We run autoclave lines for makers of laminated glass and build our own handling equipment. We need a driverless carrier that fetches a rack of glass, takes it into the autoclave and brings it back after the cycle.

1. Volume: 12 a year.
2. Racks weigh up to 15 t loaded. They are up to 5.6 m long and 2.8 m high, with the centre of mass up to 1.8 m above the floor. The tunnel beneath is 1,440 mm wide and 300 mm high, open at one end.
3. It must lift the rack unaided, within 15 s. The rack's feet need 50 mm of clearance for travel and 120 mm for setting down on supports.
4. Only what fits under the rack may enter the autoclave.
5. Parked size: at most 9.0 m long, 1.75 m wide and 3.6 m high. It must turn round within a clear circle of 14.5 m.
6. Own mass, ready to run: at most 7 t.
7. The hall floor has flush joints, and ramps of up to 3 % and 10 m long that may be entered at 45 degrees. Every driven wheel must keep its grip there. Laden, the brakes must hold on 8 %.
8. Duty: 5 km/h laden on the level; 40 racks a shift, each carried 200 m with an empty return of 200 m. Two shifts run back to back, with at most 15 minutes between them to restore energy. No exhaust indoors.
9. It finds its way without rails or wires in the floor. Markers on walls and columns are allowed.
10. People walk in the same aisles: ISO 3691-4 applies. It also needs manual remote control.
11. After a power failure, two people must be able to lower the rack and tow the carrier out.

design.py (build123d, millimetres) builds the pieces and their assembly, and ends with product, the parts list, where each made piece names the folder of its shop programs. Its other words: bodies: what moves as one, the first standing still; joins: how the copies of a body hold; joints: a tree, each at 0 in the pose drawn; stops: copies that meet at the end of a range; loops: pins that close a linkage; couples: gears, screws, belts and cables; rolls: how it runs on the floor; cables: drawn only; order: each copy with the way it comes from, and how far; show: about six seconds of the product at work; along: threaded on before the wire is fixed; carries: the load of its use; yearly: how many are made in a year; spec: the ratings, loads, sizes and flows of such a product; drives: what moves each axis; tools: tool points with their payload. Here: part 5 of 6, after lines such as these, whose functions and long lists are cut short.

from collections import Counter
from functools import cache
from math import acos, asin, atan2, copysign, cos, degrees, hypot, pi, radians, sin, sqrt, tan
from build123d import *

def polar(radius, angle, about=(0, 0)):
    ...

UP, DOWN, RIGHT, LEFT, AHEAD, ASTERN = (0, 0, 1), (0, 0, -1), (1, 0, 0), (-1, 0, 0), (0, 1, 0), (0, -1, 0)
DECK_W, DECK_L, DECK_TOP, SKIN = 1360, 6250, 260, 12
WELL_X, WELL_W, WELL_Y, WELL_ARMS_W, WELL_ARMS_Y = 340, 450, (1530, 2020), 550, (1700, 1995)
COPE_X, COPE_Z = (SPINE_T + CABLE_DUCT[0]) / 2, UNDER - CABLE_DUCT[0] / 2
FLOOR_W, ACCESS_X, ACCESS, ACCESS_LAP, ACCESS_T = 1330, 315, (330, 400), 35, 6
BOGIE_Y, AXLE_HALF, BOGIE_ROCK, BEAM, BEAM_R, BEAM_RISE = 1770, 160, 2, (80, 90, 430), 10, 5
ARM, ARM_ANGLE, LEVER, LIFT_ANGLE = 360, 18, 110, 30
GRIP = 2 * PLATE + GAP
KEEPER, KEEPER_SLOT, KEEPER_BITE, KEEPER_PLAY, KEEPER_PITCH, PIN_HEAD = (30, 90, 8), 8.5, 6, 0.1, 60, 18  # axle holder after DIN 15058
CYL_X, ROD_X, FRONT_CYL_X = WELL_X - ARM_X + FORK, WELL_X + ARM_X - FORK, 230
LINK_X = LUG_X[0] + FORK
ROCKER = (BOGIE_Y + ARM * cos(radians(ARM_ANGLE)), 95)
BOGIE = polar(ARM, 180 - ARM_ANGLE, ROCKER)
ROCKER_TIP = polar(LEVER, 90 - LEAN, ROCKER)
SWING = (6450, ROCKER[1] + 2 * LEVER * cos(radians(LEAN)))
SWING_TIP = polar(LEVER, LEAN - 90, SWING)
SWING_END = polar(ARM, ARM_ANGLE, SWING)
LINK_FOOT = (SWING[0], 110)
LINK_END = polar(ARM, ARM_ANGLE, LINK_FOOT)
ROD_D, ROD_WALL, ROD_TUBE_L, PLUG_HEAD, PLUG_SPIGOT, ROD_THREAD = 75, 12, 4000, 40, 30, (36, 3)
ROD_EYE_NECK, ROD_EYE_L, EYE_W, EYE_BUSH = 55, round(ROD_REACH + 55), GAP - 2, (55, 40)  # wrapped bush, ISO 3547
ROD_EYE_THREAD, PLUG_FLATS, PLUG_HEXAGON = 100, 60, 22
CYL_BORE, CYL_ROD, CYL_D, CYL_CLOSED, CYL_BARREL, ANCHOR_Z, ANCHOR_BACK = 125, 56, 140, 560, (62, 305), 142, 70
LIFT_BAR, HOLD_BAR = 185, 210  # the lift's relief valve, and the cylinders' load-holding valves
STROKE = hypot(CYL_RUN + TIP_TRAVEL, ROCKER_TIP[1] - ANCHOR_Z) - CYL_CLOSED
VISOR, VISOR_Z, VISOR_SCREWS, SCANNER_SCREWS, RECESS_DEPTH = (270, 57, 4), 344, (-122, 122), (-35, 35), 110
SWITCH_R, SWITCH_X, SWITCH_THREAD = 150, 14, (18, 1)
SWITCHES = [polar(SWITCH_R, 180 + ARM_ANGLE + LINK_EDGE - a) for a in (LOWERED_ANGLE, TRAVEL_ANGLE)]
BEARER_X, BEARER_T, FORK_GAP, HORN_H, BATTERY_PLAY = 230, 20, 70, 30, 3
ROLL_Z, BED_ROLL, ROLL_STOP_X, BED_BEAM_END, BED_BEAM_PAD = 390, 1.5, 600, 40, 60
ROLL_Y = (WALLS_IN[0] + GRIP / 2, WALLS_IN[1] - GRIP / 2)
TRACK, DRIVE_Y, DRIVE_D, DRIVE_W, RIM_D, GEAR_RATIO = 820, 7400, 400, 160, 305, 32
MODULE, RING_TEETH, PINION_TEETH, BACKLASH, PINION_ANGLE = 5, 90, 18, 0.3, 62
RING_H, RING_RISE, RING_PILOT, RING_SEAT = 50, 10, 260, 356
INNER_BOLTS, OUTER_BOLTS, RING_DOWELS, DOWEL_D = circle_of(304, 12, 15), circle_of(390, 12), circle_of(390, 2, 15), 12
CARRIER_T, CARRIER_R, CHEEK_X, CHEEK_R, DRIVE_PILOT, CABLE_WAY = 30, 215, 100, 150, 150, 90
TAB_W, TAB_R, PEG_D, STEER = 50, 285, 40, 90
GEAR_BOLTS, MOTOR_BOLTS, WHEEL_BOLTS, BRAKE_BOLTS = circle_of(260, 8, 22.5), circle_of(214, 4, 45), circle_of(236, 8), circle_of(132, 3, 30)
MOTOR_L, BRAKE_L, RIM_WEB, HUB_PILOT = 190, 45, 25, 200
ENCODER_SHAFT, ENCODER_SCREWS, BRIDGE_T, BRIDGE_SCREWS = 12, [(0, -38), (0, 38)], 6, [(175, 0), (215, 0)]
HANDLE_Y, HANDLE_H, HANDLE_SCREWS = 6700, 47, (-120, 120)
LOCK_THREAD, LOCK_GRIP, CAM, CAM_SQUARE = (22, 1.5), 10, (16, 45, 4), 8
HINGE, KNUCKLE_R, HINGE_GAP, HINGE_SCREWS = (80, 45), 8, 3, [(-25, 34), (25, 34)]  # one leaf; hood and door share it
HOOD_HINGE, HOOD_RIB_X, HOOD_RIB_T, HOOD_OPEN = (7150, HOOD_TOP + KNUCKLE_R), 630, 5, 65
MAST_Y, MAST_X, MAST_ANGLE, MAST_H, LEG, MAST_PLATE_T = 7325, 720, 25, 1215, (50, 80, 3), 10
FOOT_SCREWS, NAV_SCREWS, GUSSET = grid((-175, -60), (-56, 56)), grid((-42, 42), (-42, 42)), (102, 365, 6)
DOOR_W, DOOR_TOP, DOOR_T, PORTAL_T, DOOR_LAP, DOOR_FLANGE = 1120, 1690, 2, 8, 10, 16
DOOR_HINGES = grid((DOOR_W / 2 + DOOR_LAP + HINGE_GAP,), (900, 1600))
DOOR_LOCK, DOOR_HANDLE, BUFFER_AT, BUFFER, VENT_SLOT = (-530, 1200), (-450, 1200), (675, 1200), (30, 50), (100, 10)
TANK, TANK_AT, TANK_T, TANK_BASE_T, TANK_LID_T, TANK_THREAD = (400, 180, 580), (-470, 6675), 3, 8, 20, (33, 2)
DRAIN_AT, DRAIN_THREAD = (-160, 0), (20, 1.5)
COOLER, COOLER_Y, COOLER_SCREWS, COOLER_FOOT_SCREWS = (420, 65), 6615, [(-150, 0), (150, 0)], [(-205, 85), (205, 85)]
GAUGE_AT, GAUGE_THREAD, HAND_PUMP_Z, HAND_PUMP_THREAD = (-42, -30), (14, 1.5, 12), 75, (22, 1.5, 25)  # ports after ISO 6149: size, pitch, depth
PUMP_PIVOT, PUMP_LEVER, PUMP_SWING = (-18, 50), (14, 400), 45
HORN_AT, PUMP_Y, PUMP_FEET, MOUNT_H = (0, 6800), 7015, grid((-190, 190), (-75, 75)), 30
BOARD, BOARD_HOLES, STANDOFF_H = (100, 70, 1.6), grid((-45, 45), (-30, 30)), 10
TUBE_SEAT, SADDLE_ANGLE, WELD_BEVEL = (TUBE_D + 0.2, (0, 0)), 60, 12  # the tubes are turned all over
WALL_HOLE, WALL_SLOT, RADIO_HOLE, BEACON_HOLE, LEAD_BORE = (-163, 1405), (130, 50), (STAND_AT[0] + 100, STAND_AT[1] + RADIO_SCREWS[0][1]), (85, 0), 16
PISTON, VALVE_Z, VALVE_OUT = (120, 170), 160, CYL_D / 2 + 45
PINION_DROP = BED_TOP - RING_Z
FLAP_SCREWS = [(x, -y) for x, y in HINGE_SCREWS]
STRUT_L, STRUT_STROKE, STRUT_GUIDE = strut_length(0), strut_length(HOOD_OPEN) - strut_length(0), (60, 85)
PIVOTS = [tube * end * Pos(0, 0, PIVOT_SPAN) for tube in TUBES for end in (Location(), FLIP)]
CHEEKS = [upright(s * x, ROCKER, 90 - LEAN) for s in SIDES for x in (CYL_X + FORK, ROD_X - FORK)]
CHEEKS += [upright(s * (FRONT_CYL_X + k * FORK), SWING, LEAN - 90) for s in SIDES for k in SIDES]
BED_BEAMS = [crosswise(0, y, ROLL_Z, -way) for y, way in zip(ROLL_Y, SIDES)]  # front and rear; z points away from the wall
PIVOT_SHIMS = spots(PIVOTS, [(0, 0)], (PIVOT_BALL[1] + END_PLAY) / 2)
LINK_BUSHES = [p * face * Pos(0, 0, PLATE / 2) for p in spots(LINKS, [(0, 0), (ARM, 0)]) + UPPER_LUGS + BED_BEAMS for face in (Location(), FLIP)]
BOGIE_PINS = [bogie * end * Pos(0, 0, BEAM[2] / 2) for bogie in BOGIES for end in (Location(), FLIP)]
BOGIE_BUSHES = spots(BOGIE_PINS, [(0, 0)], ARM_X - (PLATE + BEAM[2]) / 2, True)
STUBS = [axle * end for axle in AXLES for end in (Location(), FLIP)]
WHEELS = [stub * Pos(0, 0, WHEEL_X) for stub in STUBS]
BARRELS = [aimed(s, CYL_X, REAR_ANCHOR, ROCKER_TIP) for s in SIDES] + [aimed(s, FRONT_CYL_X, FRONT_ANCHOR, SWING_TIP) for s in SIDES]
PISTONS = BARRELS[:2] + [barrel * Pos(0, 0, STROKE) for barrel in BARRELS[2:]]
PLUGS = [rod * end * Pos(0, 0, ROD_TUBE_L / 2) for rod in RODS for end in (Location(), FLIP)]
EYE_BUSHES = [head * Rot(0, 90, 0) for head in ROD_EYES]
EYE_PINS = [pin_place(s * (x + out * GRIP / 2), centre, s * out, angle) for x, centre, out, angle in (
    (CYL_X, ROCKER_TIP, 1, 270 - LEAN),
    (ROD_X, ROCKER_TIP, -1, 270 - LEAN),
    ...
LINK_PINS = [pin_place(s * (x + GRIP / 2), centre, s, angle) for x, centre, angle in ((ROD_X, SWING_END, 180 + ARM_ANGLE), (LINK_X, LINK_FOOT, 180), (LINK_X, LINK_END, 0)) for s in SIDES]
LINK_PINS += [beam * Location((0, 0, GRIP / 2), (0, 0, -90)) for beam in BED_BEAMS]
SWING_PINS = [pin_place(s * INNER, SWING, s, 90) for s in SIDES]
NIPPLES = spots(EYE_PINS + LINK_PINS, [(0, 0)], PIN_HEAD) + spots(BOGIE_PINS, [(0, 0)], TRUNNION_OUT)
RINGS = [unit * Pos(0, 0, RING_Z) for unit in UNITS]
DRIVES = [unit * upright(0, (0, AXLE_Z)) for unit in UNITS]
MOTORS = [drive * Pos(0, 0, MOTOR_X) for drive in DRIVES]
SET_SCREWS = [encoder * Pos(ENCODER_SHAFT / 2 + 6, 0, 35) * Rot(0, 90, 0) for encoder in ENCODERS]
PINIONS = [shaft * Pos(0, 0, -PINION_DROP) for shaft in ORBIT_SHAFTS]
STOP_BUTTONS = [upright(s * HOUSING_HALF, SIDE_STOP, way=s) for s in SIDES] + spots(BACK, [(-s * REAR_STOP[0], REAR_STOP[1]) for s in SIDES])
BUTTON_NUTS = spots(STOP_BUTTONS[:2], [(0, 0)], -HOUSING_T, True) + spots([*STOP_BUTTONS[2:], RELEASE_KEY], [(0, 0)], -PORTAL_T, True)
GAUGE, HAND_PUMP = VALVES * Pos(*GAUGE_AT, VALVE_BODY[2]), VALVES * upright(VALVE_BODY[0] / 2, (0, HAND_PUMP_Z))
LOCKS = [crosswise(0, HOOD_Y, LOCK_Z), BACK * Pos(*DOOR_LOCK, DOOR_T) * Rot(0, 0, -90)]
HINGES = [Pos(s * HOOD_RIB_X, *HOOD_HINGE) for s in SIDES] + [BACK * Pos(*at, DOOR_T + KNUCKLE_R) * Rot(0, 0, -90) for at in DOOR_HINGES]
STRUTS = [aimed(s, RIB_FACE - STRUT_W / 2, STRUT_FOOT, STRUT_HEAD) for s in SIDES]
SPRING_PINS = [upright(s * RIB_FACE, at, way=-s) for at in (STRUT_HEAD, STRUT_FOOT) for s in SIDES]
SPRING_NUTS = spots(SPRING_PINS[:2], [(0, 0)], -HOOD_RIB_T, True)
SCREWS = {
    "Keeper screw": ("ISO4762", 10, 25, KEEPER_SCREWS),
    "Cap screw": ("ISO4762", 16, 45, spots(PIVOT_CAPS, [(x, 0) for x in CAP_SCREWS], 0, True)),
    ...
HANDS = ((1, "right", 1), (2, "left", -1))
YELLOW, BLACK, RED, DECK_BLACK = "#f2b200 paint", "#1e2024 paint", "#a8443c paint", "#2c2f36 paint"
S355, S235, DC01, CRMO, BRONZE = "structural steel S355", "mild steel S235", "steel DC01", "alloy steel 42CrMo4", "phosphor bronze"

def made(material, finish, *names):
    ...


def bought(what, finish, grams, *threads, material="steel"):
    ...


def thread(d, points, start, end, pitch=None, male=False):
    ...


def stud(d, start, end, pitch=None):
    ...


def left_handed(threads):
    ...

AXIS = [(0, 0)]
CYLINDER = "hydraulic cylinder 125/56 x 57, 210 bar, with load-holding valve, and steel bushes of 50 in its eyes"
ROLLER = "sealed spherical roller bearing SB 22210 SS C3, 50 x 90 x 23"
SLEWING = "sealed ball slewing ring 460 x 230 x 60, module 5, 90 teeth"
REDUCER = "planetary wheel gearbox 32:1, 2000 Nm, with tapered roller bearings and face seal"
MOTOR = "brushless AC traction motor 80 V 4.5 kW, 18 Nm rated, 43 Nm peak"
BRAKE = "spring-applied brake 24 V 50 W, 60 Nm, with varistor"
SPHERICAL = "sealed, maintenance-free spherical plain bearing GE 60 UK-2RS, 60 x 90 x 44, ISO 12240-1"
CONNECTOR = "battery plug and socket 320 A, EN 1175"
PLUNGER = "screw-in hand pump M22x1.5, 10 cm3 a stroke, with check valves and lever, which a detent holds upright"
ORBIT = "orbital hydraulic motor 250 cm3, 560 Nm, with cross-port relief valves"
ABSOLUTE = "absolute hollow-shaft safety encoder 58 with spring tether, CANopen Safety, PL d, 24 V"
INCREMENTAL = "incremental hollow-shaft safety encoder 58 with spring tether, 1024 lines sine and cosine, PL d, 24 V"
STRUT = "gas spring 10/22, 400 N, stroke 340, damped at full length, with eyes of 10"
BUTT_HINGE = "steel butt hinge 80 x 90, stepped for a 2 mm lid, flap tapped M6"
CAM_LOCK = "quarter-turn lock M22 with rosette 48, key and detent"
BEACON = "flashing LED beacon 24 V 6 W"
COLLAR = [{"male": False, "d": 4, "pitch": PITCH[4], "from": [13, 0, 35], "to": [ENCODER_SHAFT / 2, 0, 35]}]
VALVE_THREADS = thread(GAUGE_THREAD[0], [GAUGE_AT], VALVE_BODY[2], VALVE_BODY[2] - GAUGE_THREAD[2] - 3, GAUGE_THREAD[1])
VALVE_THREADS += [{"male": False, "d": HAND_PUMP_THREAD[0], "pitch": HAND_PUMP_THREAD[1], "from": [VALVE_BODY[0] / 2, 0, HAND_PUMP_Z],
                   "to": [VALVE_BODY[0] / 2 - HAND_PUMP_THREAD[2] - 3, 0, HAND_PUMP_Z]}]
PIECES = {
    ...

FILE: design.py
    **made("FR4", "green", "Relay board"),
    "Load tyre": bought("cast polyurethane tread 250 x 185 on 200", "#8a7f7c plastic", 3800, material="polyurethane"),
    "Drive tyre": bought("cast polyurethane tread 400 x 160 on 305, antistatic", "#8a7f7c plastic", 10000, material="polyurethane"),
    "Bearing inner ring": bought(ROLLER, "steel", 300),
    "Bearing outer ring": bought(ROLLER, "steel", 330),
    "Pivot bearing race": bought(SPHERICAL, "steel", 500),
    "Pivot bearing ball": bought(SPHERICAL, "chrome", 550),
    "Cylinder barrel": bought(CYLINDER, BLACK, 22000),
    "Cylinder rod": bought(CYLINDER, "chrome", 13000),
    "Eye bush": bought("wrapped bronze bush 50 x 55 x 40, ISO 3547, with grease pockets", "bronze", 130, material=BRONZE),
    "Pivot shim": bought("shim ring 60 x 75 x 1.5, DIN 988", "steel", 19),
    "Lug shim": bought("shim ring 50 x 62 x 1.5, DIN 988", "steel", 12),
    "Housing washer": bought("thick washer 8.4 x 21 x 4, DIN 7349", "zinc steel", 9),
    "Rod nut": bought("thin hexagon nut M36x3, ISO 8675", "zinc steel", 220, thread(ROD_THREAD[0], AXIS, 0, 18, ROD_THREAD[1])),
    "Left hand nut": bought("thin hexagon nut M36x3 LH, ISO 8675", "zinc steel", 220, left_handed(thread(ROD_THREAD[0], AXIS, 0, 18, ROD_THREAD[1]))),
    "Grease nipple": bought("grease nipple M10x1, DIN 71412", "zinc steel", 7, stud(10, 0, -6, 1)),
    "Ring dowel": bought("spring pin 12 x 40, ISO 8752", "blackened steel", 22),
    "Set screw": {"bought": "ISO4026 M4x6"},
    "Key": bought("parallel key 10 x 8 x 45, DIN 6885 B", "steel", 28),
    "Slewing ring outer": bought(SLEWING, "steel", 23000, thread(16, OUTER_BOLTS, 0, 32)),
    "Slewing ring inner": bought(SLEWING, "steel", 20000, thread(16, INNER_BOLTS, RING_RISE + RING_H, RING_RISE + RING_H - 32)),
    "Gear spindle": bought(REDUCER, "dark grey paint", 17000, thread(12, GEAR_BOLTS, CHEEK_X, CHEEK_X - 16)),
    "Gear hub": bought(REDUCER, "dark grey paint", 27000, thread(12, WHEEL_BOLTS, 0, 20)),
    "Sun shaft": bought(REDUCER, "steel", 750),
    "Motor stator": bought(MOTOR, "aluminium", 24000, thread(6, BRAKE_BOLTS, MOTOR_L, MOTOR_L - 14)),
    "Motor rotor": bought(MOTOR, "steel", 11000),
    "Brake": bought(BRAKE, "blackened steel", 4500, thread(4, ENCODER_SCREWS, BRAKE_L, BRAKE_L - 10)),
    "Brake disc": bought(BRAKE, "steel", 500),
    "Steering encoder": bought(ABSOLUTE, "aluminium", 220, material="aluminium"),
    "Steering encoder rotor": bought(ABSOLUTE, "steel", 70, COLLAR),
    "Motor encoder": bought(INCREMENTAL, "aluminium", 200, material="aluminium"),
    "Motor encoder rotor": bought(INCREMENTAL, "steel", 70, COLLAR),
    "Steering motor": bought(ORBIT, BLACK, 11000),
    "Steering motor shaft": bought(ORBIT, "steel", 1200, thread(8, AXIS, 1 - PINION_DROP, 21 - PINION_DROP)),
    "Battery": bought("lithium iron phosphate traction battery 80 V 350 Ah, at most 350 kg, in steel tray to DIN 43536, with battery management", "dark grey paint", 350000),
    "Battery socket": bought(CONNECTOR, "black plastic", 480, material="PA6"),
    "Battery plug": bought(CONNECTOR, "black plastic", 420, material="PA6"),
    "Main fuse": bought("fuse holder 80 V with main fuse 250 A and control fuse 15 A", "black plastic", 250, material="PBT-GF30 V0"),
    "Contactor": bought("main contactor 80 V 250 A, coil 24 V 15 W with suppressor, mirror contact", "black plastic", 800, material="PBT-GF30 V0"),
    "Converter": bought("DC converter 80 V to 24 V 600 W, fused", "aluminium", 1400, material="aluminium"),
    "Inverter": bought("AC inverter 80 V 250 A on a finned heat sink, CAN, with safe torque off and encoder repeater", "aluminium", 4500, material="aluminium"),
    "Controller": bought("vehicle controller 24 V 12 W, CAN", "dark grey plastic", 900, material="aluminium"),
    "Safety controller": bought("safety controller 24 V 8 W, two channels, PL e, with speed monitor and CANopen Safety", "yellow plastic", 500, material="PC"),
    "Safety relay": bought("safety relay 24 V 2 W, PL e, force-guided, four outputs of 6 A and a feedback contact, coded plugs", "yellow plastic", 300, material="PC"),
    "Release relay": bought("force-guided relay module 24 V 1 W, two changeover contacts of 6 A and a break contact, coded plugs", "dark grey plastic", 200, material="PC"),
    "Backup unit": bought("DC back-up unit 24 V 5 A, with sealed lead battery of 3.4 Ah, charger and fuse", "dark grey paint", 3400),
    "Release key": bought("key switch 22 mm, 24 V, spring return, two sealed make contacts", "black plastic", 70, stud(22, 0, -20, 1.5), material="PA6"),
    "Filter fan": bought("filter fan 24 V 12 W, 100 m3/h, IP54", "#c5c7c4 plastic", 600, material="ABS V0"),
    "Standoff": bought("hexagon standoff M3 x 10, male and female", "brass", 2, stud(3, 0, -6, 0.5), thread(3, AXIS, STANDOFF_H, STANDOFF_H - 7, 0.5), material="brass"),
    "Distance sensor": bought("laser distance sensor 24 V 2 W, M12 plug", "black plastic", 280, material="PC"),
    "Sensor hub": bought("sensor hub 24 V, CAN, six M8 sockets", "black plastic", 250, material="PA6"),
    "Spot lamp": bought("blue spot lamp, four LEDs, 24 V 10 W", "#9aa0a8 paint", 520, material="aluminium"),
    "Safety scanner": bought("safety laser scanner 24 V 7 W, 275 degrees, PL d, switched slow and stop zones", "black plastic", 800, thread(6, [(x, 0) for x in SCANNER_SCREWS], 0, -12), material="aluminium"),
    "Navigation scanner": bought("navigation laser scanner 24 V 36 W", BLACK, 2400, thread(6, NAV_SCREWS, 0, 12), material="aluminium"),
    "Beacon base": bought(BEACON, "black plastic", 200, stud(12, 0, -MAST_PLATE_T), material="PA6"),
    "Beacon lens": bought(BEACON, "#e8733a plastic", 150, material="PC"),
    "Radio receiver": bought("radio control receiver 24 V 5 W, CAN", "#b4b8bf plastic", 600, material="PC"),
    "Display": bought("display with key switch 24 V 6 W, CAN", "dark grey plastic", 550, material="PC"),
    "Stop button": bought("emergency stop button 22 mm, two sealed break contacts", "red plastic", 80, stud(22, 0, -20, 1.5), material="PA6"),
    "Button nut": bought("lock nut M22x1.5", "black plastic", 4, thread(22, AXIS, 0, 6, 1.5), material="PA6"),
    "Limit switch": bought("inductive safety switch M18x1 24 V, PL d, range 8 mm", "nickel", 70, stud(SWITCH_THREAD[0], -20, 50, SWITCH_THREAD[1]), material="brass"),
    "Switch nut": bought("lock nut M18x1", "nickel", 8, thread(SWITCH_THREAD[0], AXIS, 0, 4, SWITCH_THREAD[1]), material="brass"),
    "Horn": bought("horn 24 V 30 W", "black plastic", 300, stud(8, 0, -SKIN)),
    **dict.fromkeys(("Hood handle", "Door handle"), bought("bow handle 240 mm", "aluminium", 260, thread(6, [(x, 0) for x in HANDLE_SCREWS], 0, 13), material="aluminium")),
    "Hinge leaf": bought(BUTT_HINGE, "blackened steel", 230),
    "Hinge flap": bought(BUTT_HINGE, "blackened steel", 270, thread(6, FLAP_SCREWS, -KNUCKLE_R, 0)),
    "Gas spring rod": bought(STRUT, "chrome", 300),
    "Gas spring tube": bought(STRUT, BLACK, 400),
    "Spring pin": bought("shoulder screw 10 x 25, M8, ISO 7379", "blackened steel", 28, stud(8, 0, -13)),
    "Spring nut": {"bought": "ISO4032 M8"},
    "Clinch nut": {"bought": "CLINCH M6"},
    "Fan nut": {"bought": "CLINCH M4"},
    "Lock body": bought(CAM_LOCK, "chrome", 100, stud(LOCK_THREAD[0], 0, 0.1 - LOCK_GRIP, LOCK_THREAD[1])),
    "Lock barrel": bought(CAM_LOCK, "chrome", 25, thread(6, AXIS, -LOCK_GRIP - CAM[2] + 0.1, 0)),
    "Lock cam": bought("cam 45 for a quarter-turn lock, square 8", "zinc steel", 22),
    "Lock nut": bought("steel lock nut M22x1.5", "zinc steel", 10, thread(LOCK_THREAD[0], AXIS, 0, 5, LOCK_THREAD[1])),
    "Door buffer": bought("rubber buffer 30 x 50 on a steel stud M8", "black rubber", 55, stud(8, 0, -PORTAL_T)),
    "Pump set": bought("gear pump 11 cm3 on AC motor 80 V 5.5 kW", "dark grey paint", 48000),
    "Pump mount": bought("bobbin mount 40 x 30, M8", "black rubber", 90, stud(8, 0, -18), thread(8, AXIS, MOUNT_H, MOUNT_H - 10)),
    "Valve block": bought(f"valve block with inlet check valve, main relief 210 bar, lift relief {LIFT_BAR} bar, and three proportional valves 24 V 30 W with manual overrides",
                          "aluminium", 24000, VALVE_THREADS, material="aluminium"),
    "Pressure sensor": bought("pressure sensor 250 bar M14x1.5, 24 V, two channels, PL d, M12 plug", "steel", 120, stud(GAUGE_THREAD[0], 0, -GAUGE_THREAD[2], GAUGE_THREAD[1])),
    "Hand pump": bought(PLUNGER, "zinc steel", 600, stud(HAND_PUMP_THREAD[0], 0, -HAND_PUMP_THREAD[2], HAND_PUMP_THREAD[1])),
    "Pump lever": bought(PLUNGER, "zinc steel", 650),
    "Oil cooler": bought("oil cooler with guarded fan 24 V 100 W", "#101012 paint", 11000, thread(8, COOLER_SCREWS, 0, 16), material="aluminium"),
    "Wall grommet": bought("oval cable grommet 130 x 50 for 6 mm", "black rubber", 12, material="rubber EPDM"),
    "Cabinet grommet": bought("oval cable grommet 130 x 50 for 2 mm", "black rubber", 9, material="rubber EPDM"),
    **dict.fromkeys(("Arch entry", "Wall entry"), bought("split cable entry 70 x 40 for 6 mm, with strain relief for two cables of 14", "black rubber", 25, material="rubber EPDM")),
    "Duct bush": bought("push-in end bush for conduit 30 x 2", "black plastic", 3, material="PA6"),
    "Cabinet entry": bought("split cable entry 70 x 40 for 2 mm, with strain relief for two cables of 14", "black rubber", 16, material="rubber EPDM"),
    "Cable gland": bought("cable gland M16x1.5, EN 62444, for 5 to 10 mm", "black plastic", 6, stud(LEAD_BORE, 0, -12, 1.5), material="PA6"),
    "Gland nut": bought("lock nut M16x1.5", "black plastic", 2, thread(LEAD_BORE, AXIS, 0, 5, 1.5), material="PA6"),
    "Mast grommet": bought("cable grommet 16 for 10 mm", "black rubber", 2, material="rubber EPDM"),
    "Shelf grommet": bought("cable grommet 60 for 12 mm", "black rubber", 11, material="rubber EPDM"),
    "Hose grommet": bought("oval grommet 100 x 60 for 12 mm", "black rubber", 16, material="rubber EPDM"),
    "Leg grommet": bought("cable grommet 34 for 10 mm", "black rubber", 5, material="rubber EPDM"),
    "Tank filler": bought("filler and breather M33x2, with dipstick and seal", "black plastic", 120, stud(TANK_THREAD[0], 0, -14, TANK_THREAD[1]), material="PA6"),
    "Return filter": bought("return filter 10 um M33x2, with seal", "aluminium", 1100, stud(TANK_THREAD[0], 0, -14, TANK_THREAD[1]), material="aluminium"),
    "Suction pipe": bought("suction pipe with strainer and shut-off cock M33x2, with seal", "zinc steel", 1200, stud(TANK_THREAD[0], 0, -14, TANK_THREAD[1])),
    "Drain plug": bought("magnetic drain plug M20x1.5, DIN 910, with seal", "zinc steel", 50, stud(DRAIN_THREAD[0], 0, -TANK_BASE_T, DRAIN_THREAD[1])),
    **{name: {"bought": f"{standard} M{size}x{length}"} for name, (standard, size, length, _) in SCREWS.items()},
}
PIECES["Rod eye"]["threads"] = stud(ROD_THREAD[0], ROD_EYE_L - ROD_EYE_THREAD, ROD_EYE_L, ROD_THREAD[1])
PIECES["Rod plug"]["threads"] = thread(ROD_THREAD[0], AXIS, -PLUG_SPIGOT, PLUG_HEAD, ROD_THREAD[1])
PIECES["Left hand eye"]["threads"], PIECES["Left hand plug"]["threads"] = (left_handed(PIECES[name]["threads"]) for name in ("Rod eye", "Rod plug"))
PIECES["Switch plate"]["threads"] = thread(SWITCH_THREAD[0], SWITCHES, -SKIN / 2, SKIN / 2, SWITCH_THREAD[1])
for name in ("Housing screw", "Hinge screw", "Mast screw", "Plug screw"):
    PIECES[name]["finish"] = "blackened steel"
PIECES["Deck cover screw"]["finish"] = "zinc steel"


def each(name, *numbers):
    return [f"{name}-{n}" for n in numbers]


def batch(size, *which):
    """The numbers of those batches, when copies come in batches of that size."""
    return [size * (k - 1) + n for k in which for n in range(1, size + 1)]


def lot(name, size, *which):
    return each(name, *batch(size, *which))


def ones(number, *names):
    return [f"{name}-{number}" for name in names]


GREASED = len(EYE_PINS + LINK_PINS)  # the bogies' nipples come after theirs
PIN_KINDS = {"Eye pin": (EYE_PINS, 0), "Link pin": (LINK_PINS, len(EYE_PINS)), "Swing pin": (SWING_PINS, GREASED)}


def pin_set(name, *numbers):
    """Pins with their keepers, screws and nipples."""
    keepers = [PIN_KINDS[name][1] + n for n in numbers]
    return each(name, *numbers) + each("Keeper", *keepers) + lot("Keeper screw", 2, *keepers) + each("Grease nipple", *[k for k in keepers if k <= GREASED])


def tube_set(*numbers):
    return each("Torque tube", *numbers) + lot("Pivot bearing race", 2, *numbers) + lot("Lever cheek", 2, *numbers)


BODIES = {
    "tractor": [],
    "bed": ones(1, "Bed plate", "Left bed plate", "Bed keel", "Battery tray", "Battery", "Pump set")
    + [copy for name, count in (("Bed beam", 2), ("Steering stop", 4), ("Battery rail", 2), ("Battery bearer", 2), ("Tray screw", 4), ("Pump mount", 4), ("Pump screw", 4),
                                ("Slewing ring inner", 2), ("Steering motor", 2), ("Steering motor screw", 8), ("Encoder bridge", 2), ("Bridge screw", 4),
                                ("Steering encoder", 2), ("Encoder screw", 4))
       for copy in lot(name, count, 1)]
    + lot("Ring bolt", 12, 3, 4) + lot("Link bush", 4, 4),
    "swing arms": tube_set(3, 4) + lot("Swing arm", 4, 1) + ["Cross member-1"] + pin_set("Eye pin", 9, 10, 11, 12) + pin_set("Link pin", 1, 2) + lot("Lug shim", 4, 3),
    "deck": ones(1, "Tail top", "Middle top", "Front top", "Tail bar", "Spine", "Tow bar", "Tail floor", "Middle floor", "Front floor", "Spot lamp", "Sensor hub",
                 "Crosshead shell", "Scanner visor", "Scanner shelf", "Levelling plate", "Scanner guard")
    + [copy for name, count in (("Corner bar", 2), ("Tail side", 2), ("Side bar", 2), ("Tail rib", 4), ("Rib", 8), ("Bulkhead", 4), ("Long web", 2), ("Floor cover", 4),
                                ("Lifting pad", 2), ("Deck cover", 2), ("Sensor shelf", 8), ("Distance sensor", 6), ("Pivot lug", 4), ("Pivot cap", 4), ("Anchor lug", 8),
                                ("Crosshead end", 2), ("Inner web", 2), ("Outer web", 2), ("Link spacer", 2), ("Deck link lug", 2), ("Pin cover", 2), ("Rocker pin", 2),
                                ("Cap screw", 8), ("Sensor screw", 16), ("Deck cover screw", 4), ("Floor cover screw", 24), ("Cover screw", 8), ("Visor screw", 4),
                                ("Hose duct", 2), ("Safety scanner", 2), ("Shelf screw", 2), ("Pivot shim", 8), ("Pivot bearing ball", 8),
                                ("Cable duct", 2), ("Rib sleeve", 2), ("Duct bush", 8), ("Pull screw", 3), ("Jack screw", 3), ("Guard screw", 2))
       for copy in lot(name, count, 1)]
    + pin_set("Eye pin", 5, 6, 7, 8) + pin_set("Link pin", 3, 4) + lot("Lug shim", 2, 1, 3) + pin_set("Swing pin", 1, 2),
    "hood": ones(1, "Hood shell", "Hood front", "Inlet cowl", "Hood handle") + [copy for name in ("Hood rib", "Spring pin", "Spring nut") for copy in lot(name, 2, 1)],
    "door": ones(1, "Battery door", "Door handle"),
    "pump lever": ["Pump lever-1"],
}
JOINS, LOOPS, STOPS, COUPLES, DRIVEN, ROLLING = [], [], [], [], [], []


def join(kind, copy, *others):
    JOINS.extend([copy, other, kind] for other in others)


def point(place, x=0, y=0, z=0):
    return tuple((place * Pos(x, y, z)).position)


def way_of(place, x=0, y=0, z=1):
    return tuple(round(v, 6) for v in (place * Pos(x, y, z)).position - place.position)


def hinge(name, on, moves, at, axis=RIGHT, **more):
    return {"name": name, "type": "hinge", "on": on, "moves": moves, "at": at, "axis": axis, **more}


LIFTED = (0, LIFT_ANGLE)
JOINTS = [hinge("swing", "tractor", "swing arms", (0, *SWING_END), LEFT, range=LIFTED), hinge("deck pivot", "swing arms", "deck", (0, *SWING))]

BUFFER_EDGE = (BUFFER_AT[0] - BUFFER[0] / 2 - DOOR_HINGES[0][0], BUFFER[1] - DOOR_T - KNUCKLE_R)
DOOR_OPEN = 180 - degrees(atan2(BUFFER_EDGE[1], BUFFER_EDGE[0]) - asin(KNUCKLE_R / hypot(*BUFFER_EDGE)))
for n, lid, opens, held, shut, ajar in (
        (1, "hood", HOOD_OPEN, ones(1, "Gas spring tube", "Gas spring rod"), ones(1, "Hood front", "Hood shelf"), ones(1, "Gas spring tube", "Gas spring rod")),
        (2, "door", DOOR_OPEN, "hand", ones(1, "Battery door", "Door frame"), ones(1, "Battery door", "Door buffer"))):
    lock, pivot = f"{lid} lock", HINGES[2 * n - 2]
    BODIES[lid] += ones(n, "Lock body", "Lock nut") + lot("Hinge flap", 2, n) + lot("Flap screw", 4, n) + lot("Handle screw", 2, n)
    BODIES[lock] = ones(n, "Lock barrel", "Lock cam", "Lock screw")
    JOINTS += [hinge(lid, "tractor", lid, point(pivot), way_of(pivot, -1, 0, 0), range=(0, opens), after={lock: 90}, holds_by=held),
               hinge(lock, lid, lock, point(LOCKS[n - 1]), way_of(LOCKS[n - 1]), range=(0, 90), holds_by=ones(n, "Lock barrel", "Lock body"))]
    STOPS += [{"joint": lid, "at": 0, "between": shut}, {"joint": lid, "at": opens, "between": ajar}]
    STOPS += [{"joint": lock, "at": at, "between": ones(n, "Lock cam", "Lock body")} for at in (0, 90)]
JOINTS.append(hinge("pump lever", "tractor", "pump lever", point(HAND_PUMP, 0, *PUMP_PIVOT), way_of(HAND_PUMP, 1, 0, 0), range=(0, PUMP_SWING),
                    after={"hood lock": 90, "hood": HOOD_OPEN}, holds_by=ones(1, "Pump lever", "Hand pump")))
STOPS += [{"joint": "pump lever", "at": at, "between": ones(1, "Pump lever", "Hand pump")} for at in (0, PUMP_SWING)]
JOINTS.append(hinge("bed roll", "tractor", "bed", (0, ROLL_Y[0], ROLL_Z), AHEAD, range=(-BED_ROLL, BED_ROLL), holds_by="load"))  # the floor sets its angle
STOPS += [{"joint": "bed roll", "at": s * BED_ROLL, "between": ["Bed beam-1", f"Roll stop-{n}"]} for n, _, s in HANDS]
BEDS = ones(1, "Bed plate", "Left bed plate")

# All welds are MAG fillet, butt or slot welds; their beads are not drawn
join("weld", "Middle top-1", "Tail top-1", "Front top-1")
join("weld", "Spine-1", *ones(1, "Tail top", "Middle top", "Front top", "Tail floor", "Middle floor", "Front floor"), "Sensor shelf-8")
join("weld", "Tail bar-1", "Tail top-1", "Tow bar-1", *each("Sensor shelf", 1, 2, 7))
join("weld", "Scanner shelf-1", "Spine-1", "Tail rib-2")
join("weld", "Crosshead shell-1", "Front top-1", *each("Sensor shelf", 5, 6))
join("weld", *BEDS)
join("weld", "Middle floor-1", "Front floor-1", *each("Bulkhead", 1, 2))
join("weld", "Tail floor-1", *lot("Tail rib", 4, 1))
join("weld", "Front wall-1", "Hood shelf-1", "Wall flange-1", "Wall rib-1", "Switch plate-1", *lot("Lower lug", 4, 1))
join("weld", "Rear wall-1", "Rear tow bar-1", *each("Corner shelf", 1, 2))
join("weld", "Wall rib-1", *each("Bed lug", 1, 2))
for n, wall in enumerate(ones(1, "Front wall", "Rear wall"), 1):
    join("weld", f"Bed lug spacer-{n}", *lot("Bed lug", 2, n))
    join("weld", wall, f"Bed lug-{2 * n - 1}", *lot("Roll stop", 2, n), *each("Frame stringer", 1, 2))
    join("weld", f"Bed beam-{n}", *BEDS, "Bed keel-1")
    join("press", f"Bed beam-{n}", *lot("Link bush", 2, n + 6))
join("weld", "Hood shelf-1", "Lock tab-1", "Apron-1", *each("Spring lug", 1, 2))
join("weld", "Battery tray-1", *each("Battery bearer", 1, 2))
join("weld", "Hood shell-1", *each("Hood rib", 1, 2))
join("weld", "Hood front-1", "Hood shell-1", "Inlet cowl-1")
join("weld", "Housing shell-1", "Roof-1", "Hood arch-1")
join("weld", "Roof-1", "Door frame-1")
join("weld", "Cabinet cover-1", "Cabinet end-1", "Cabinet top-1")
join("press", "Cabinet cover-1", *lot("Clinch nut", 6, 1), *lot("Fan nut", 4, 1))
join("weld", "Tank wall-1", "Tank wall-2")
for n in (1, 2, 3, 4):
    join("weld", f"Torque tube-{n}", *lot("Lever cheek", 2, n), *(lot("Rocker arm", 2, n) if n < 3 else lot("Swing arm", 2, n - 2)))
    join("press", f"Torque tube-{n}", *lot("Pivot bearing race", 2, n))
    join("press", f"Rocker arm-{n}", f"Bogie bush-{n}")

for n, hand, s in HANDS:
    front = n + 2
    join("weld", f"Corner bar-{n}", "Tail bar-1", "Tail top-1", f"Tail side-{n}")
    join("weld", f"Tail side-{n}", "Tail top-1", f"Side bar-{n}", "Tail floor-1", f"Sensor shelf-{n + 2}")
    join("weld", f"Side bar-{n}", *ones(1, "Tail top", "Middle top", "Front top", "Middle floor", "Front floor"), f"Pivot lug-{2 * n}", f"Outer web-{n}")
    join("weld", "Tail top-1", f"Lifting pad-{n}")
    join("weld", "Spine-1", f"Pivot lug-{2 * n - 1}", *ones(n, "Inner web", "Cable duct", "Rib sleeve"))
    for k in (n, front):
        join("weld", f"Tail rib-{k}", "Spine-1", f"Tail side-{n}", "Tail top-1")
        join("weld", f"Bulkhead-{k}", "Spine-1", f"Side bar-{n}", f"Long web-{n}", *lot("Anchor lug", 2, k))
        join("weld", "Tail top-1" if k == n else "Front top-1", f"Bulkhead-{k}", *lot("Anchor lug", 2, k))
    for k in range(n, 9, 2):
        join("weld", f"Rib-{k}", "Spine-1", f"Side bar-{n}", f"Long web-{n}", f"Hose duct-{n}", "Middle top-1" if k < 7 else "Front top-1")
    join("weld", f"Long web-{n}", "Middle top-1", "Front top-1")
    join("weld", "Crosshead shell-1", *ones(n, "Inner web", "Outer web", "Crosshead end"))
    join("weld", f"Link spacer-{n}", *ones(n, "Inner web", "Deck link lug"))
    join("weld", "Cross member-1", f"Swing arm-{2 * n}")
    join("weld", f"Bogie beam-{n}", f"Bogie web-{n}")
    join("weld", f"Rod tube-{n}", *ones(n, "Rod plug", "Left hand plug"))
    join("weld", f"Corner shelf-{n}", f"Guard post-{n}")
    join("weld", f"Frame side-{n}", *ones(1, "Front wall", "Wall flange", "Wall rib", "Rear wall", "Hood shelf", "Apron"), *ones(n, "Sill", "Corner shelf", "Frame stringer"))
    join("weld", BEDS[n - 1], "Bed keel-1", f"Battery rail-{n}", *lot("Steering stop", 2, n))
    join("weld", "Front wall-1", f"Upper lug-{n}")
    join("weld", f"Carrier plate-{n}", f"Carrier cheek-{n}", *lot("Carrier gusset", 2, n))
    join("weld", f"Carrier cheek-{n}", *lot("Carrier gusset", 2, n))
    join("weld", f"Housing side-{n}", *ones(1, "Housing shell", "Roof", "Door frame"))
    join("weld", f"Mast leg-{n}", "Mast head-1", *ones(n, "Mast foot", "Mast gusset"))
    join("weld", f"Mast foot-{n}", f"Mast gusset-{n}")
    join("weld", f"Tank wall-{n}", "Tank base-1", "Tank flange-1")
    join("press", f"Lower link-{n}", *lot("Link bush", 4, n))
    join("press", f"Upper lug-{n}", *lot("Link bush", 2, n + 4))
    join("press", f"Rod eye-{n}", f"Eye bush-{2 * n - 1}")
    join("press", f"Left hand eye-{n}", f"Eye bush-{2 * n}")
    join("press", f"Cable duct-{n}", *lot("Duct bush", 2, n))
    join("press", f"Rib sleeve-{n}", *lot("Duct bush", 2, n + 2))
    join("press", f"Bogie beam-{n}", *lot("Bogie pin", 2, n))
    join("press", f"Bogie web-{n}", *lot("Axle", 2, n))
    join("press", f"Carrier plate-{n}", f"Encoder stalk-{n}", *lot("Ring dowel", 2, n))
    join("glue", f"Drive rim-{n}", f"Drive tyre-{n}")

    link, rod, rocker, bogie = (f"{name} {hand}" for name in ("link", "rod", "rocker", "bogie"))
    BODIES[link] = [f"Lower link-{n}", *lot("Link bush", 4, n)]
    BODIES[rod] = ones(n, "Rod tube", "Rod plug", "Rod eye", "Rod nut", "Left hand plug", "Left hand eye", "Left hand nut") + lot("Eye bush", 2, n)
    BODIES[rocker] = tube_set(n) + lot("Rocker arm", 2, n) + lot("Bogie bush", 2, n) + pin_set("Eye pin", n, n + 2)
    BODIES[bogie] = [*ones(n, "Bogie beam", "Bogie web"), *lot("Bogie pin", 2, n), *lot("Axle", 2, n), *lot("Bearing inner ring", 8, n)]
    BODIES[bogie] += each("Grease nipple", *[GREASED + k for k in batch(2, n)])
    BODIES[bogie] += [copy for name in ("Web spacer", "Bearing spacer", "Axle washer", "Axle screw") for copy in lot(name, 4, n)]
    JOINTS += [
        hinge(link, "tractor", link, (s * LINK_X, *LINK_END), LEFT),
        hinge(rod, "swing arms", rod, (s * ROD_X, *SWING_TIP)),
        hinge(rocker, "deck", rocker, (s * WELL_X, *ROCKER)),
        hinge(bogie, rocker, bogie, (s * WELL_X, *BOGIE), LEFT, range=(-BOGIE_ROCK, LIFT_ANGLE + BOGIE_ROCK), holds_by="load", after={"swing": LIFT_ANGLE}),  # the floor keeps it level
    ]
    LOOPS += [{"between": [link, "deck"], "at": (s * LINK_X, *LINK_FOOT), "axis": RIGHT}, {"between": [rod, rocker], "at": (s * ROD_X, *ROCKER_TIP), "axis": RIGHT}]
    for k, end, lever, travel, rod_d in ((n, "rear", rocker, (0, STROKE), 0), (front, "front", "swing arms", (-STROKE, 0), CYL_ROD)):
        rated, peak = (round(bar / 10 * pi / 4 * (CYL_BORE**2 - rod_d**2), -3) for bar in (LIFT_BAR, HOLD_BAR))
        barrel, piston, slide = (f"{end} {name} {hand}" for name in ("barrel", "piston", "cylinder"))
        BODIES[barrel], BODIES[piston] = [f"Cylinder barrel-{k}"], [f"Cylinder rod-{k}"]
        JOINTS += [hinge(barrel, "deck", barrel, point(BARRELS[k - 1])),
                   {"name": slide, "type": "slide", "on": barrel, "moves": piston, "at": point(BARRELS[k - 1], z=PISTON[1]), "axis": way_of(BARRELS[k - 1]), "range": travel}]
        LOOPS.append({"between": [piston, lever], "at": point(PISTONS[k - 1], z=CYL_CLOSED), "axis": RIGHT})
        STOPS += [{"joint": slide, "at": at, "between": ones(k, "Cylinder rod", "Cylinder barrel")} for at in travel]
        DRIVEN.append({"joint": slide, "by": ones(k, "Cylinder barrel", "Cylinder rod"), "rated": rated, "peak": peak, "speed": 4.6,
                       "brake": True})
    for k in batch(4, n):
        wheel = f"load wheel {k}"
        BODIES[wheel] = [*ones(k, "Wheel hub", "Load tyre"), *lot("Bearing outer ring", 2, k)]
        JOINTS.append(hinge(wheel, bogie, wheel, point(WHEELS[k - 1])))
        ROLLING.append([wheel, f"Load tyre-{k}"])
        join("glue", f"Wheel hub-{k}", f"Load tyre-{k}")
        join("press", f"Wheel hub-{k}", *lot("Bearing outer ring", 2, k))

    carrier, steer, pinion, wheel, rotor = (f"{name} {hand}" for name in ("carrier", "steering", "pinion", "drive wheel", "rotor"))
    BODIES[carrier] = ones(n, "Carrier plate", "Carrier cheek", "Encoder stalk", "Slewing ring outer", "Gear spindle", "Motor stator", "Brake", "Motor encoder", "Steering encoder rotor", "Set screw")
    BODIES[carrier] += [copy for name, size in (("Carrier gusset", 2), ("Ring dowel", 2), ("Ring bolt", 12), ("Gear bolt", 8), ("Motor screw", 4), ("Brake screw", 3)) for copy in lot(name, size, n)]
    BODIES[carrier] += lot("Encoder screw", 2, front)
    BODIES[wheel] = ones(n, "Gear hub", "Drive rim", "Drive tyre") + lot("Wheel bolt", 8, n)
    BODIES[rotor] = ones(n, "Motor rotor", "Sun shaft", "Brake disc", "Motor encoder rotor") + [f"Set screw-{front}"]
    BODIES[pinion] = ones(n, "Steering motor shaft", "Key", "Steering pinion", "Pinion washer", "Pinion screw")
    JOINTS += [
        hinge(steer, "bed", carrier, point(RINGS[n - 1]), UP, range=(-STEER, STEER)),
        hinge(pinion, "bed", pinion, point(PINIONS[n - 1]), UP),
        hinge(wheel, carrier, wheel, point(DRIVES[n - 1])),
        hinge(rotor, carrier, rotor, point(MOTORS[n - 1])),
    ]
    COUPLES += [
        {"follows": pinion, "drive": steer, "ratio": -RING_TEETH / PINION_TEETH, "between": ones(n, "Steering pinion", "Slewing ring outer")},
        {"follows": rotor, "drive": wheel, "ratio": -GEAR_RATIO, "between": ones(n, "Sun shaft", "Gear hub"), "unit": True},
    ]
    DRIVEN += [
        {"joint": steer, "by": ones(n, "Steering motor", "Steering motor shaft"), "rated": 2200, "peak": 2700, "speed": 25, "brake": True},
        {"joint": wheel, "by": ones(n, "Motor stator", "Motor rotor"), "rated": 540, "peak": 1300, "speed": 477, "brake": True},
    ]
    ROLLING.append([wheel, f"Drive tyre-{n}"])

    foot, head, strut = f"gas spring rod {hand}", f"gas spring tube {hand}", STRUTS[n - 1]
    BODIES[foot], BODIES[head] = [f"Gas spring rod-{n}"], [f"Gas spring tube-{n}"]
    JOINTS += [hinge(foot, "tractor", foot, point(strut)), {"name": head, "type": "slide", "on": foot, "moves": head, "at": point(strut, z=STRUT_GUIDE[1]), "axis": way_of(strut)}]
    LOOPS.append({"between": [head, "hood"], "at": point(strut, z=STRUT_L), "axis": RIGHT})


# Order of assembly


def put(names, way=None, travel=300):
    names = names if isinstance(names, list) else [names]
    return {"put": names, "from": way, "travel": travel} if way else {"put": names}


def led(names, *moves):
    """In several straight moves, from its place outward: (way, distance), ..."""
    return {"put": names if isinstance(names, list) else [names], "path": [[v * far for v in way] for way, far in moves]}


def group(name, *steps):
    return {"group": name, "steps": list(steps)}


def along(name, places, numbers, travel):
    """Copies that go in along their own axes: one step for each direction."""
    ways = {}
    for k in numbers:
        ways.setdefault(way_of(places[k - 1]), []).append(f"{name}-{k}")
    return [put(names, way, travel) for way, names in ways.items()]


def screw(name, *numbers, room=10):
    _, _, length, places = SCREWS[name]
    return along(name, places, numbers or range(1, len(places) + 1), length + room)


def pinned(name, number, draw=GRIP + 2, then=DOWN, sidelong=0, clear=0):
    """A pin goes in along its axis; its keeper slides into the slot, sidelong if a torque tube lies behind it, and is screwed down; the nipple comes last."""
    places, first = PIN_KINDS[name]
    pin, k = places[number - 1], first + number
    out, onward = way_of(pin), [(then, 400)] if then else []
    slide = (way_of(pin, 0, sidelong, 0), KEEPER[1] - 20) if sidelong else (way_of(pin, 1, 0, 0), KEEPER_BITE + 1)
    steps = [led(f"{name}-{number}", (out, draw + clear), *onward), led(f"Keeper-{k}", slide, (out, 40 + clear), *onward),
             led(lot("Keeper screw", 2, k), (out, 50 + clear), *onward)]
    return steps + ([led(f"Grease nipple-{k}", (out, 15 + clear), *onward)] if k <= GREASED else [])


def wheel_steps(k):
    out, back = way_of(STUBS[k - 1]), way_of(STUBS[k - 1], z=-1)
    return [
        put(f"Web spacer-{k}", out),
        group(f"wheel {k}", put(f"Wheel hub-{k}"), put(f"Load tyre-{k}", out), put(ones(2 * k, "Bearing inner ring", "Bearing outer ring"), back, 100),
              put(f"Bearing spacer-{k}", out, 200), put(ones(2 * k - 1, "Bearing inner ring", "Bearing outer ring"), out, 100)),
        put(f"@wheel {k}", out), put(f"Axle washer-{k}", out, 80), *screw("Axle screw", k)]


def pivot_steps(*numbers):
    return [put(ones(k, "Pivot bearing race", "Pivot bearing ball"), way_of(PIVOTS[k - 1]), 60) for k in numbers]


def rod_end_steps(n, k, *names):
    """A plug, its nut and its eye, at the k-th of the rods' ends."""
    return [put(f"{name}-{n}", way_of(PLUGS[k - 1]), travel) for name, travel in zip(names, (60, 60, 120))]


def scanner_steps(k):
    """The k-th of the scanners that hang; it is levelled on the finished vehicle, with its guard off."""
    return [group(f"hung scanner {k}", put(f"Levelling plate-{k}"), put(f"Safety scanner-{k + 1}", DOWN, 50), *screw("Shelf screw", *batch(2, k))),
            put(f"@hung scanner {k}", DOWN), *screw("Pull screw", *batch(3, k), room=150), *screw("Jack screw", *batch(3, k), room=150),
            put(f"Scanner guard-{k}", DOWN, 100), *screw("Guard screw", *batch(2, k))]


def duct_bush_steps(n, s):
    """Three of a side's four go in through the floor's openings."""
    reach = ((s, 0, 0), ACCESS_X - COPE_X), (DOWN, 300)
    return [led(f"Duct bush-{2 * n - 1}", (ASTERN, 200), *reach), led(f"Duct bush-{2 * n}", (AHEAD, 100), *reach),
            led(f"Duct bush-{2 * n + 3}", (ASTERN, 180), (DOWN, 300)), led(f"Duct bush-{2 * n + 4}", (AHEAD, 200), *reach)]


def rocker_steps(n, s):
    out = (s, 0, 0)
    return [
        group(f"rocker {n}",
              put(f"Torque tube-{n}"), put(lot("Lever cheek", 2, n), way_of(CHEEKS[0], *polar(1, SADDLE_ANGLE - 90), 0), 150), put(f"Rocker arm-{2 * n - 1}", RIGHT, 100), put(f"Rocker arm-{2 * n}", LEFT, 100),
              *pivot_steps(*batch(2, n)), *along("Bogie bush", BOGIE_BUSHES, batch(2, n), 60),
              group(f"bogie {n}", put(f"Bogie web-{n}"), put(f"Bogie beam-{n}", UP), put(lot("Axle", 2, n), RIGHT, 450),
                    *[step for k in batch(4, n) for step in wheel_steps(k)]),
              put(f"@bogie {n}", ASTERN, 600), *along("Bogie pin", BOGIE_PINS, batch(2, n), 130), *along("Grease nipple", NIPPLES, [GREASED + k for k in batch(2, n)], 30),
              put(ones(n, "Cylinder barrel", "Cylinder rod"), UP), *pinned("Eye pin", n, then=UP, sidelong=s), put(f"Rocker pin-{n}", out, 700),
              *along("Pivot shim", PIVOT_SHIMS, batch(2, n), 60)),
        put(f"@rocker {n}", DOWN, 400), put(lot("Pivot cap", 2, n), DOWN, 100), *screw("Cap screw", *batch(4, n)), *pinned("Eye pin", n + 4),
        group(f"rod {n}", put(f"Rod tube-{n}"), *rod_end_steps(n, 2 * n - 1, "Rod plug", "Rod nut", "Rod eye"),
              *rod_end_steps(n, 2 * n, "Left hand plug", "Left hand nut", "Left hand eye"), *along("Eye bush", EYE_BUSHES, batch(2, n), 70)),
        put(f"@rod {n}", AHEAD, 4700), *pinned("Eye pin", n + 2, then=AHEAD, sidelong=-s)]


def swing_steps(n, s):
    return group(f"swing arm {n}", put(f"Torque tube-{n + 2}"), put(lot("Lever cheek", 2, n + 2), way_of(CHEEKS[-1], *polar(1, SADDLE_ANGLE - 90), 0), 150),
                 put(f"Swing arm-{2 * n}", (s, 0, 0)), put(f"Swing arm-{2 * n - 1}", (s, 0, 0)))


def drive_steps(n):
    inboard, outboard = way_of(DRIVES[n - 1]), way_of(DRIVES[n - 1], z=-1)
    return [
        group(f"drive unit {n}",
              put(f"Carrier plate-{n}"), put(f"Carrier cheek-{n}", DOWN), put(lot("Carrier gusset", 2, n), DOWN, 450),
              put([f"Encoder stalk-{n}", *lot("Ring dowel", 2, n)], UP, 60), put(ones(n, "Slewing ring outer", "Slewing ring inner"), UP), *screw("Ring bolt", *batch(12, n)),
              put(ones(n, "Gear spindle", "Gear hub", "Sun shaft"), outboard, 450), *screw("Gear bolt", *batch(8, n)),
              put(ones(n, "Motor stator", "Motor rotor"), inboard), *screw("Motor screw", *batch(4, n)),
              put(ones(n, "Brake", "Brake disc"), inboard, 120), *screw("Brake screw", *batch(3, n)),
              put(ones(n, "Motor encoder", "Motor encoder rotor"), inboard, 60), *screw("Encoder screw", *batch(2, n + 2)), *along("Set screw", SET_SCREWS, [n + 2], 20),
              group(f"drive wheel {n}", put(f"Drive rim-{n}"), put(f"Drive tyre-{n}", outboard)), put(f"@drive wheel {n}", outboard, 450), *screw("Wheel bolt", *batch(8, n))),
        put(f"@drive unit {n}", DOWN, 650), *screw("Ring bolt", *batch(12, n + 2)),
        put(f"Encoder bridge-{n}", UP), *screw("Bridge screw", *batch(2, n)),
        put(ones(n, "Steering encoder", "Steering encoder rotor"), UP), *screw("Encoder screw", *batch(2, n)), *along("Set screw", SET_SCREWS, [n], 20),
        group(f"steering motor {n}", put(ones(n, "Steering motor", "Steering motor shaft")), put(f"Key-{n}", way_of(PINIONS[n - 1], 1, 0, 0), 100)),
        put(f"@steering motor {n}", UP), *screw("Steering motor screw", *batch(4, n)),
        put(f"Steering pinion-{n}", DOWN, 560), put(f"Pinion washer-{n}", DOWN, 500), *screw("Pinion screw", n)]


def fork_steps(n):
    """Its lugs are welded on a mandrel; a jig holds both forks in line as they are welded to the walls."""
    inward = way_of(BED_BEAMS[n - 1])
    return [group(f"bed fork {n}", put(f"Bed lug-{2 * n - 1}"), put(f"Bed lug spacer-{n}", inward, 50), put(f"Bed lug-{2 * n}", inward, 50)), put(f"@bed fork {n}", UP, 500)]


def sideways(name, travel=300):
    return [put(f"{name}-{n}", (s, 0, 0), travel) for n, _, s in HANDS]


def lid_fittings(n):
    """The hinges, the handle's screws and the lock of the hood (1) or the door (2)."""
    out, back = way_of(LOCKS[n - 1]), way_of(LOCKS[n - 1], z=-1)
    return [*[put(ones(k, "Hinge leaf", "Hinge flap"), way_of(HINGES[k - 1]), 50) for k in batch(2, n)], *screw("Flap screw", *batch(4, n)), *screw("Handle screw", *batch(2, n)),
            put(ones(n, "Lock body", "Lock barrel"), out, 40), put(f"Lock nut-{n}", back, 40), put(f"Lock cam-{n}", back, 40), *screw("Lock screw", n)]


DECK_WELDMENT = group(  # it is welded upside down, on its top plates
    "deck weldment",
    put("Middle top-1"), put(ones(1, "Tail top", "Front top"), DOWN, 50), put("Spine-1", DOWN), put(["Tail bar-1", *each("Side bar", 1, 2)], DOWN),
    put(each("Corner bar", 1, 2), DOWN), put(each("Tail side", 1, 2), DOWN), put("Tow bar-1", ASTERN, 80), put(each("Lifting pad", 1, 2), DOWN),
    put(each("Sensor shelf", 1, 2, 3, 4, 7, 8) + each("Rib sleeve", 1, 2), DOWN), put(lot("Tail rib", 4, 1) + lot("Bulkhead", 4, 1) + lot("Rib", 8, 1), DOWN), put("Scanner shelf-1", DOWN),
    put(each("Long web", 1, 2), DOWN), put(each("Hose duct", 1, 2), AHEAD, 3800),
    put(lot("Pivot lug", 4, 1) + lot("Anchor lug", 8, 1), DOWN), put(each("Cable duct", 1, 2), AHEAD, 5200), put(each("Inner web", 1, 2) + each("Outer web", 1, 2), AHEAD, 400),
    put(each("Link spacer", 1, 2), DOWN), put(each("Deck link lug", 1, 2), DOWN), put("Crosshead shell-1", UP, 400), *sideways("Crosshead end", 60),
    put(each("Sensor shelf", 5, 6), AHEAD, 500), put(ones(1, "Tail floor", "Middle floor"), DOWN, 100), put("Front floor-1", DOWN, 100))

DECK = group(
    "deck",
    DECK_WELDMENT, put("@deck weldment"), *duct_bush_steps(1, 1), *duct_bush_steps(2, -1),
    put(each("Distance sensor", 1, 2, 3, 4) + ["Spot lamp-1"], DOWN), led("Sensor hub-1", (RIGHT, 200), (DOWN, 300)), put(each("Distance sensor", 5, 6), AHEAD, 500),
    *screw("Sensor screw", *batch(2, 1, 2, 3, 4, 7, 8), room=200), led(lot("Sensor screw", 2, 5, 6), (DOWN, 50), (AHEAD, 500)), *scanner_steps(1),
    group("scanner", put("Scanner visor-1"), put("Safety scanner-1", AHEAD, 50), *screw("Visor screw", 1, 2)), put("@scanner", ASTERN, 150), *screw("Visor screw", 3, 4),
    *rocker_steps(1, 1), *rocker_steps(2, -1),
    group("swing arms", swing_steps(1, 1), put("@swing arm 1"), put("Cross member-1", LEFT, 600), swing_steps(2, -1), put("@swing arm 2", LEFT, 600),
          *pivot_steps(5, 6, 7, 8)),
    put("@swing arms", AHEAD, 500), put(lot("Pivot shim", 4, 2), DOWN, 400),
    *[step for n, _, s in HANDS for step in (
        *pinned("Swing pin", n, 750, None), *pinned("Eye pin", n + 10, sidelong=s)[:-1], put(ones(n + 2, "Cylinder barrel", "Cylinder rod"), DOWN), *pinned("Eye pin", n + 8, sidelong=-s),
        pinned("Eye pin", n + 10)[-1], *pinned("Eye pin", n + 6),
        group(f"link {n}", put(f"Lower link-{n}"), *along("Link bush", LINK_BUSHES, batch(4, n), 40)), put(f"@link {n}", DOWN), put(lot("Lug shim", 2, 2 * n - 1), DOWN),
        *pinned("Link pin", n + 2))],
    put(lot("Floor cover", 4, 1), DOWN, 100), *screw("Floor cover screw"), put(each("Deck cover", 1, 2), UP, 50), *screw("Deck cover screw"),
    *sideways("Pin cover", 50), *screw("Cover screw", *batch(8, 1)))

BY_THE_DOOR = (ASTERN, 60), (LEFT, 200), (AHEAD, 300)
ORDER = [
    group("tractor frame",
          put("Front wall-1"), put("Wall rib-1", AHEAD), put("Wall flange-1", DOWN, 100), *sideways("Frame side"), put("Rear wall-1", AHEAD), put("Rear tow bar-1", AHEAD, 80), *sideways("Sill"),
          *fork_steps(1), *fork_steps(2), put(lot("Roll stop", 4, 1) + each("Frame stringer", 1, 2), UP, 400),
          put(each("Upper lug", 1, 2) + lot("Lower lug", 4, 1), ASTERN, 400), put("Switch plate-1", ASTERN, 400), put("Hood shelf-1", UP), put(["Lock tab-1", *each("Spring lug", 1, 2)], UP),
          put("Apron-1", ASTERN), put(each("Corner shelf", 1, 2), DOWN), put(each("Guard post", 1, 2), DOWN)),
    put("@tractor frame"), *[led(f"Link bush-{k}", (way_of(LINK_BUSHES[k - 1]), 30), (DOWN, 400)) for k in batch(4, 3)],
    group("bed", put("Bed keel-1"), put(BEDS[0], UP), put(BEDS[1], UP), put(each("Bed beam", 1, 2) + lot("Steering stop", 4, 1), DOWN),
          put(each("Battery rail", 1, 2), UP),  # its seats are faced now
          *[led(f"Link bush-{k}", (way_of(LINK_BUSHES[k - 1]), 30), (DOWN, 200)) for k in batch(4, 4)]),
    put("@bed", UP, 500), led(lot("Lug shim", 2, 7), (RIGHT, 120), (DOWN, 90), (AHEAD, 300), (DOWN, 400)), *pinned("Link pin", 7, clear=50), *pinned("Link pin", 8),
    *drive_steps(1), *drive_steps(2), *scanner_steps(2), *scanner_steps(3),
    DECK, put("@deck", ASTERN, 500), put(lot("Lug shim", 2, 2, 4, 5, 6), DOWN, 400),
    *[step for n in (1, 2) for step in (*pinned("Link pin", n, 300, None), *pinned("Link pin", n + 4))],
    *[led(f"{name}-{n}", (LEFT, 66), (DOWN, 300)) for n in (2, 1) for name in ("Limit switch", "Switch nut")],
    *sideways("Frame pin cover", 50), *sideways("Arch cover", 50), *screw("Cover screw", *range(9, 27)),
    group("tray", put("Battery tray-1"), put(each("Battery bearer", 1, 2), UP)), put("@tray", UP), *screw("Tray screw"),
    put(lot("Pump mount", 4, 1), UP), put("Pump set-1", UP, 400), *screw("Pump screw"),
    group("housing", put("Housing shell-1"), put(each("Housing side", 1, 2), AHEAD), put("Door frame-1", AHEAD), put("Roof-1", UP), put("Hood arch-1", ASTERN),
          put("Arch entry-1", UP, 30), put("Door buffer-1", AHEAD, 30),
          *along("Stop button", STOP_BUTTONS, (1, 2, 3, 4), 60), put(ones(1, "Release key", "Display"), AHEAD, 60), *along("Button nut", BUTTON_NUTS, (1, 2, 3, 4, 5), 60),
          *screw("Display screw"), put(ones(1, "Mounting plate", "Radio stand", "Battery socket", "Backup unit"), ASTERN, 50),
          led("Battery socket-2", *BY_THE_DOOR), led(each("Plug screw", 3, 4), *BY_THE_DOOR),
          put(ones(1, "Wall grommet", "Wall entry"), ASTERN, 30),
          put("Cable gland-1", ASTERN, 30), put("Gland nut-1", AHEAD, 30),
          *screw("Panel screw"), *screw("Stand screw"), *screw("Plug screw", 1, 2), put("Battery plug-1", RIGHT, 40),
          put(lot("Inverter", 3, 1) + lot("Controller", 2, 1) + lot("Standoff", 4, 1) + ones(1, "Main fuse", "Contactor", "Converter", "Safety controller", "Safety relay", "Release relay", "Radio receiver"), ASTERN, 120),
          *screw("Unit screw"), *screw("Radio screw"), put("Relay board-1", ASTERN, 120), *screw("Board screw"),
          group("cabinet", put("Cabinet cover-1"), put(lot("Clinch nut", 6, 1), AHEAD, 20), put(lot("Fan nut", 4, 1), LEFT, 20), put("Cabinet top-1", UP, 50), put("Cabinet end-1", DOWN, 50),
                put(ones(1, "Cabinet grommet", "Cabinet entry"), UP, 30)),
          put("@cabinet", ASTERN), *screw("Cabinet screw"), put("Filter fan-1", RIGHT, 100), *screw("Fan screw"), put("Cabinet lid-1", RIGHT, 1000), *screw("Cabinet lid screw")),
    put("@housing", UP, 400), put(lot("Housing washer", 6, 1), DOWN, 60), *screw("Housing screw"),
    group("tank", put("Tank base-1"), put("Tank wall-1", UP), put("Tank wall-2", UP, 650), put("Tank flange-1", UP), put("Drain plug-1", DOWN, 30),
          put("Tank gasket-1", UP), put("Tank lid-1", UP), *screw("Tank lid screw"), put(ones(1, "Tank filler", "Return filter", "Suction pipe"), UP, 650)),
    put("@tank", UP), *screw("Tank screw"),
    group("cooler", put("Cooler stand-1"), put("Oil cooler-1", UP), *screw("Cooler screw", 1, 2)),
    put(["@cooler"], UP), *screw("Cooler screw", 3, 4), put(ones(1, "Horn", "Shelf grommet") + each("Hose grommet", 1, 2), UP),
    group("valves", put("Valve block-1"), put("Pressure sensor-1", UP, 80), put(ones(1, "Hand pump", "Pump lever"), RIGHT, 60)), put("@valves", UP), *screw("Valve screw"),
    led("Battery-1", (UP, HORN_H + 20), (AHEAD, 900)),  # on a truck's forks
    led("Battery plug-2", (LEFT, 70), (AHEAD, 200)),
    group("door", put("Battery door-1"), put("Door handle-1", AHEAD, 50), *lid_fittings(2)),
    led("@door", (LEFT, 15.5), (AHEAD, 200)), *screw("Hinge screw", *batch(4, 2)),
    group("hood", put("Hood shell-1"), put("Hood front-1", ASTERN), put("Inlet cowl-1", ASTERN, 50), put(each("Hood rib", 1, 2), DOWN), put("Hood handle-1", UP, 50), *lid_fittings(1),
          *[put(ones(n, "Gas spring tube", "Gas spring rod"), (-s, 0, 0), 50) for n, _, s in HANDS], *along("Spring pin", SPRING_PINS, (1, 2), 60), *along("Spring nut", SPRING_NUTS, (1, 2), 30)),
    put("@hood", UP, 900), *screw("Hinge screw", *batch(4, 1)),
    *[{**step, "aside": dict.fromkeys(BODIES["hood"] + BODIES["hood lock"], (0, 0, 800))} for step in along("Spring pin", SPRING_PINS, (3, 4), 60)],  # the hood is held up
    group("mast", put("Mast head-1"), put(each("Mast leg", 1, 2), DOWN), put(each("Mast foot", 1, 2), DOWN), put(each("Mast gusset", 1, 2), ASTERN),
          put(ones(1, "Navigation scanner", "Mast grommet", "Leg grommet"), UP), *screw("Scanner screw"), put(ones(1, "Beacon base", "Beacon lens"), DOWN)),
    put("@mast", UP), *screw("Mast screw"),
]
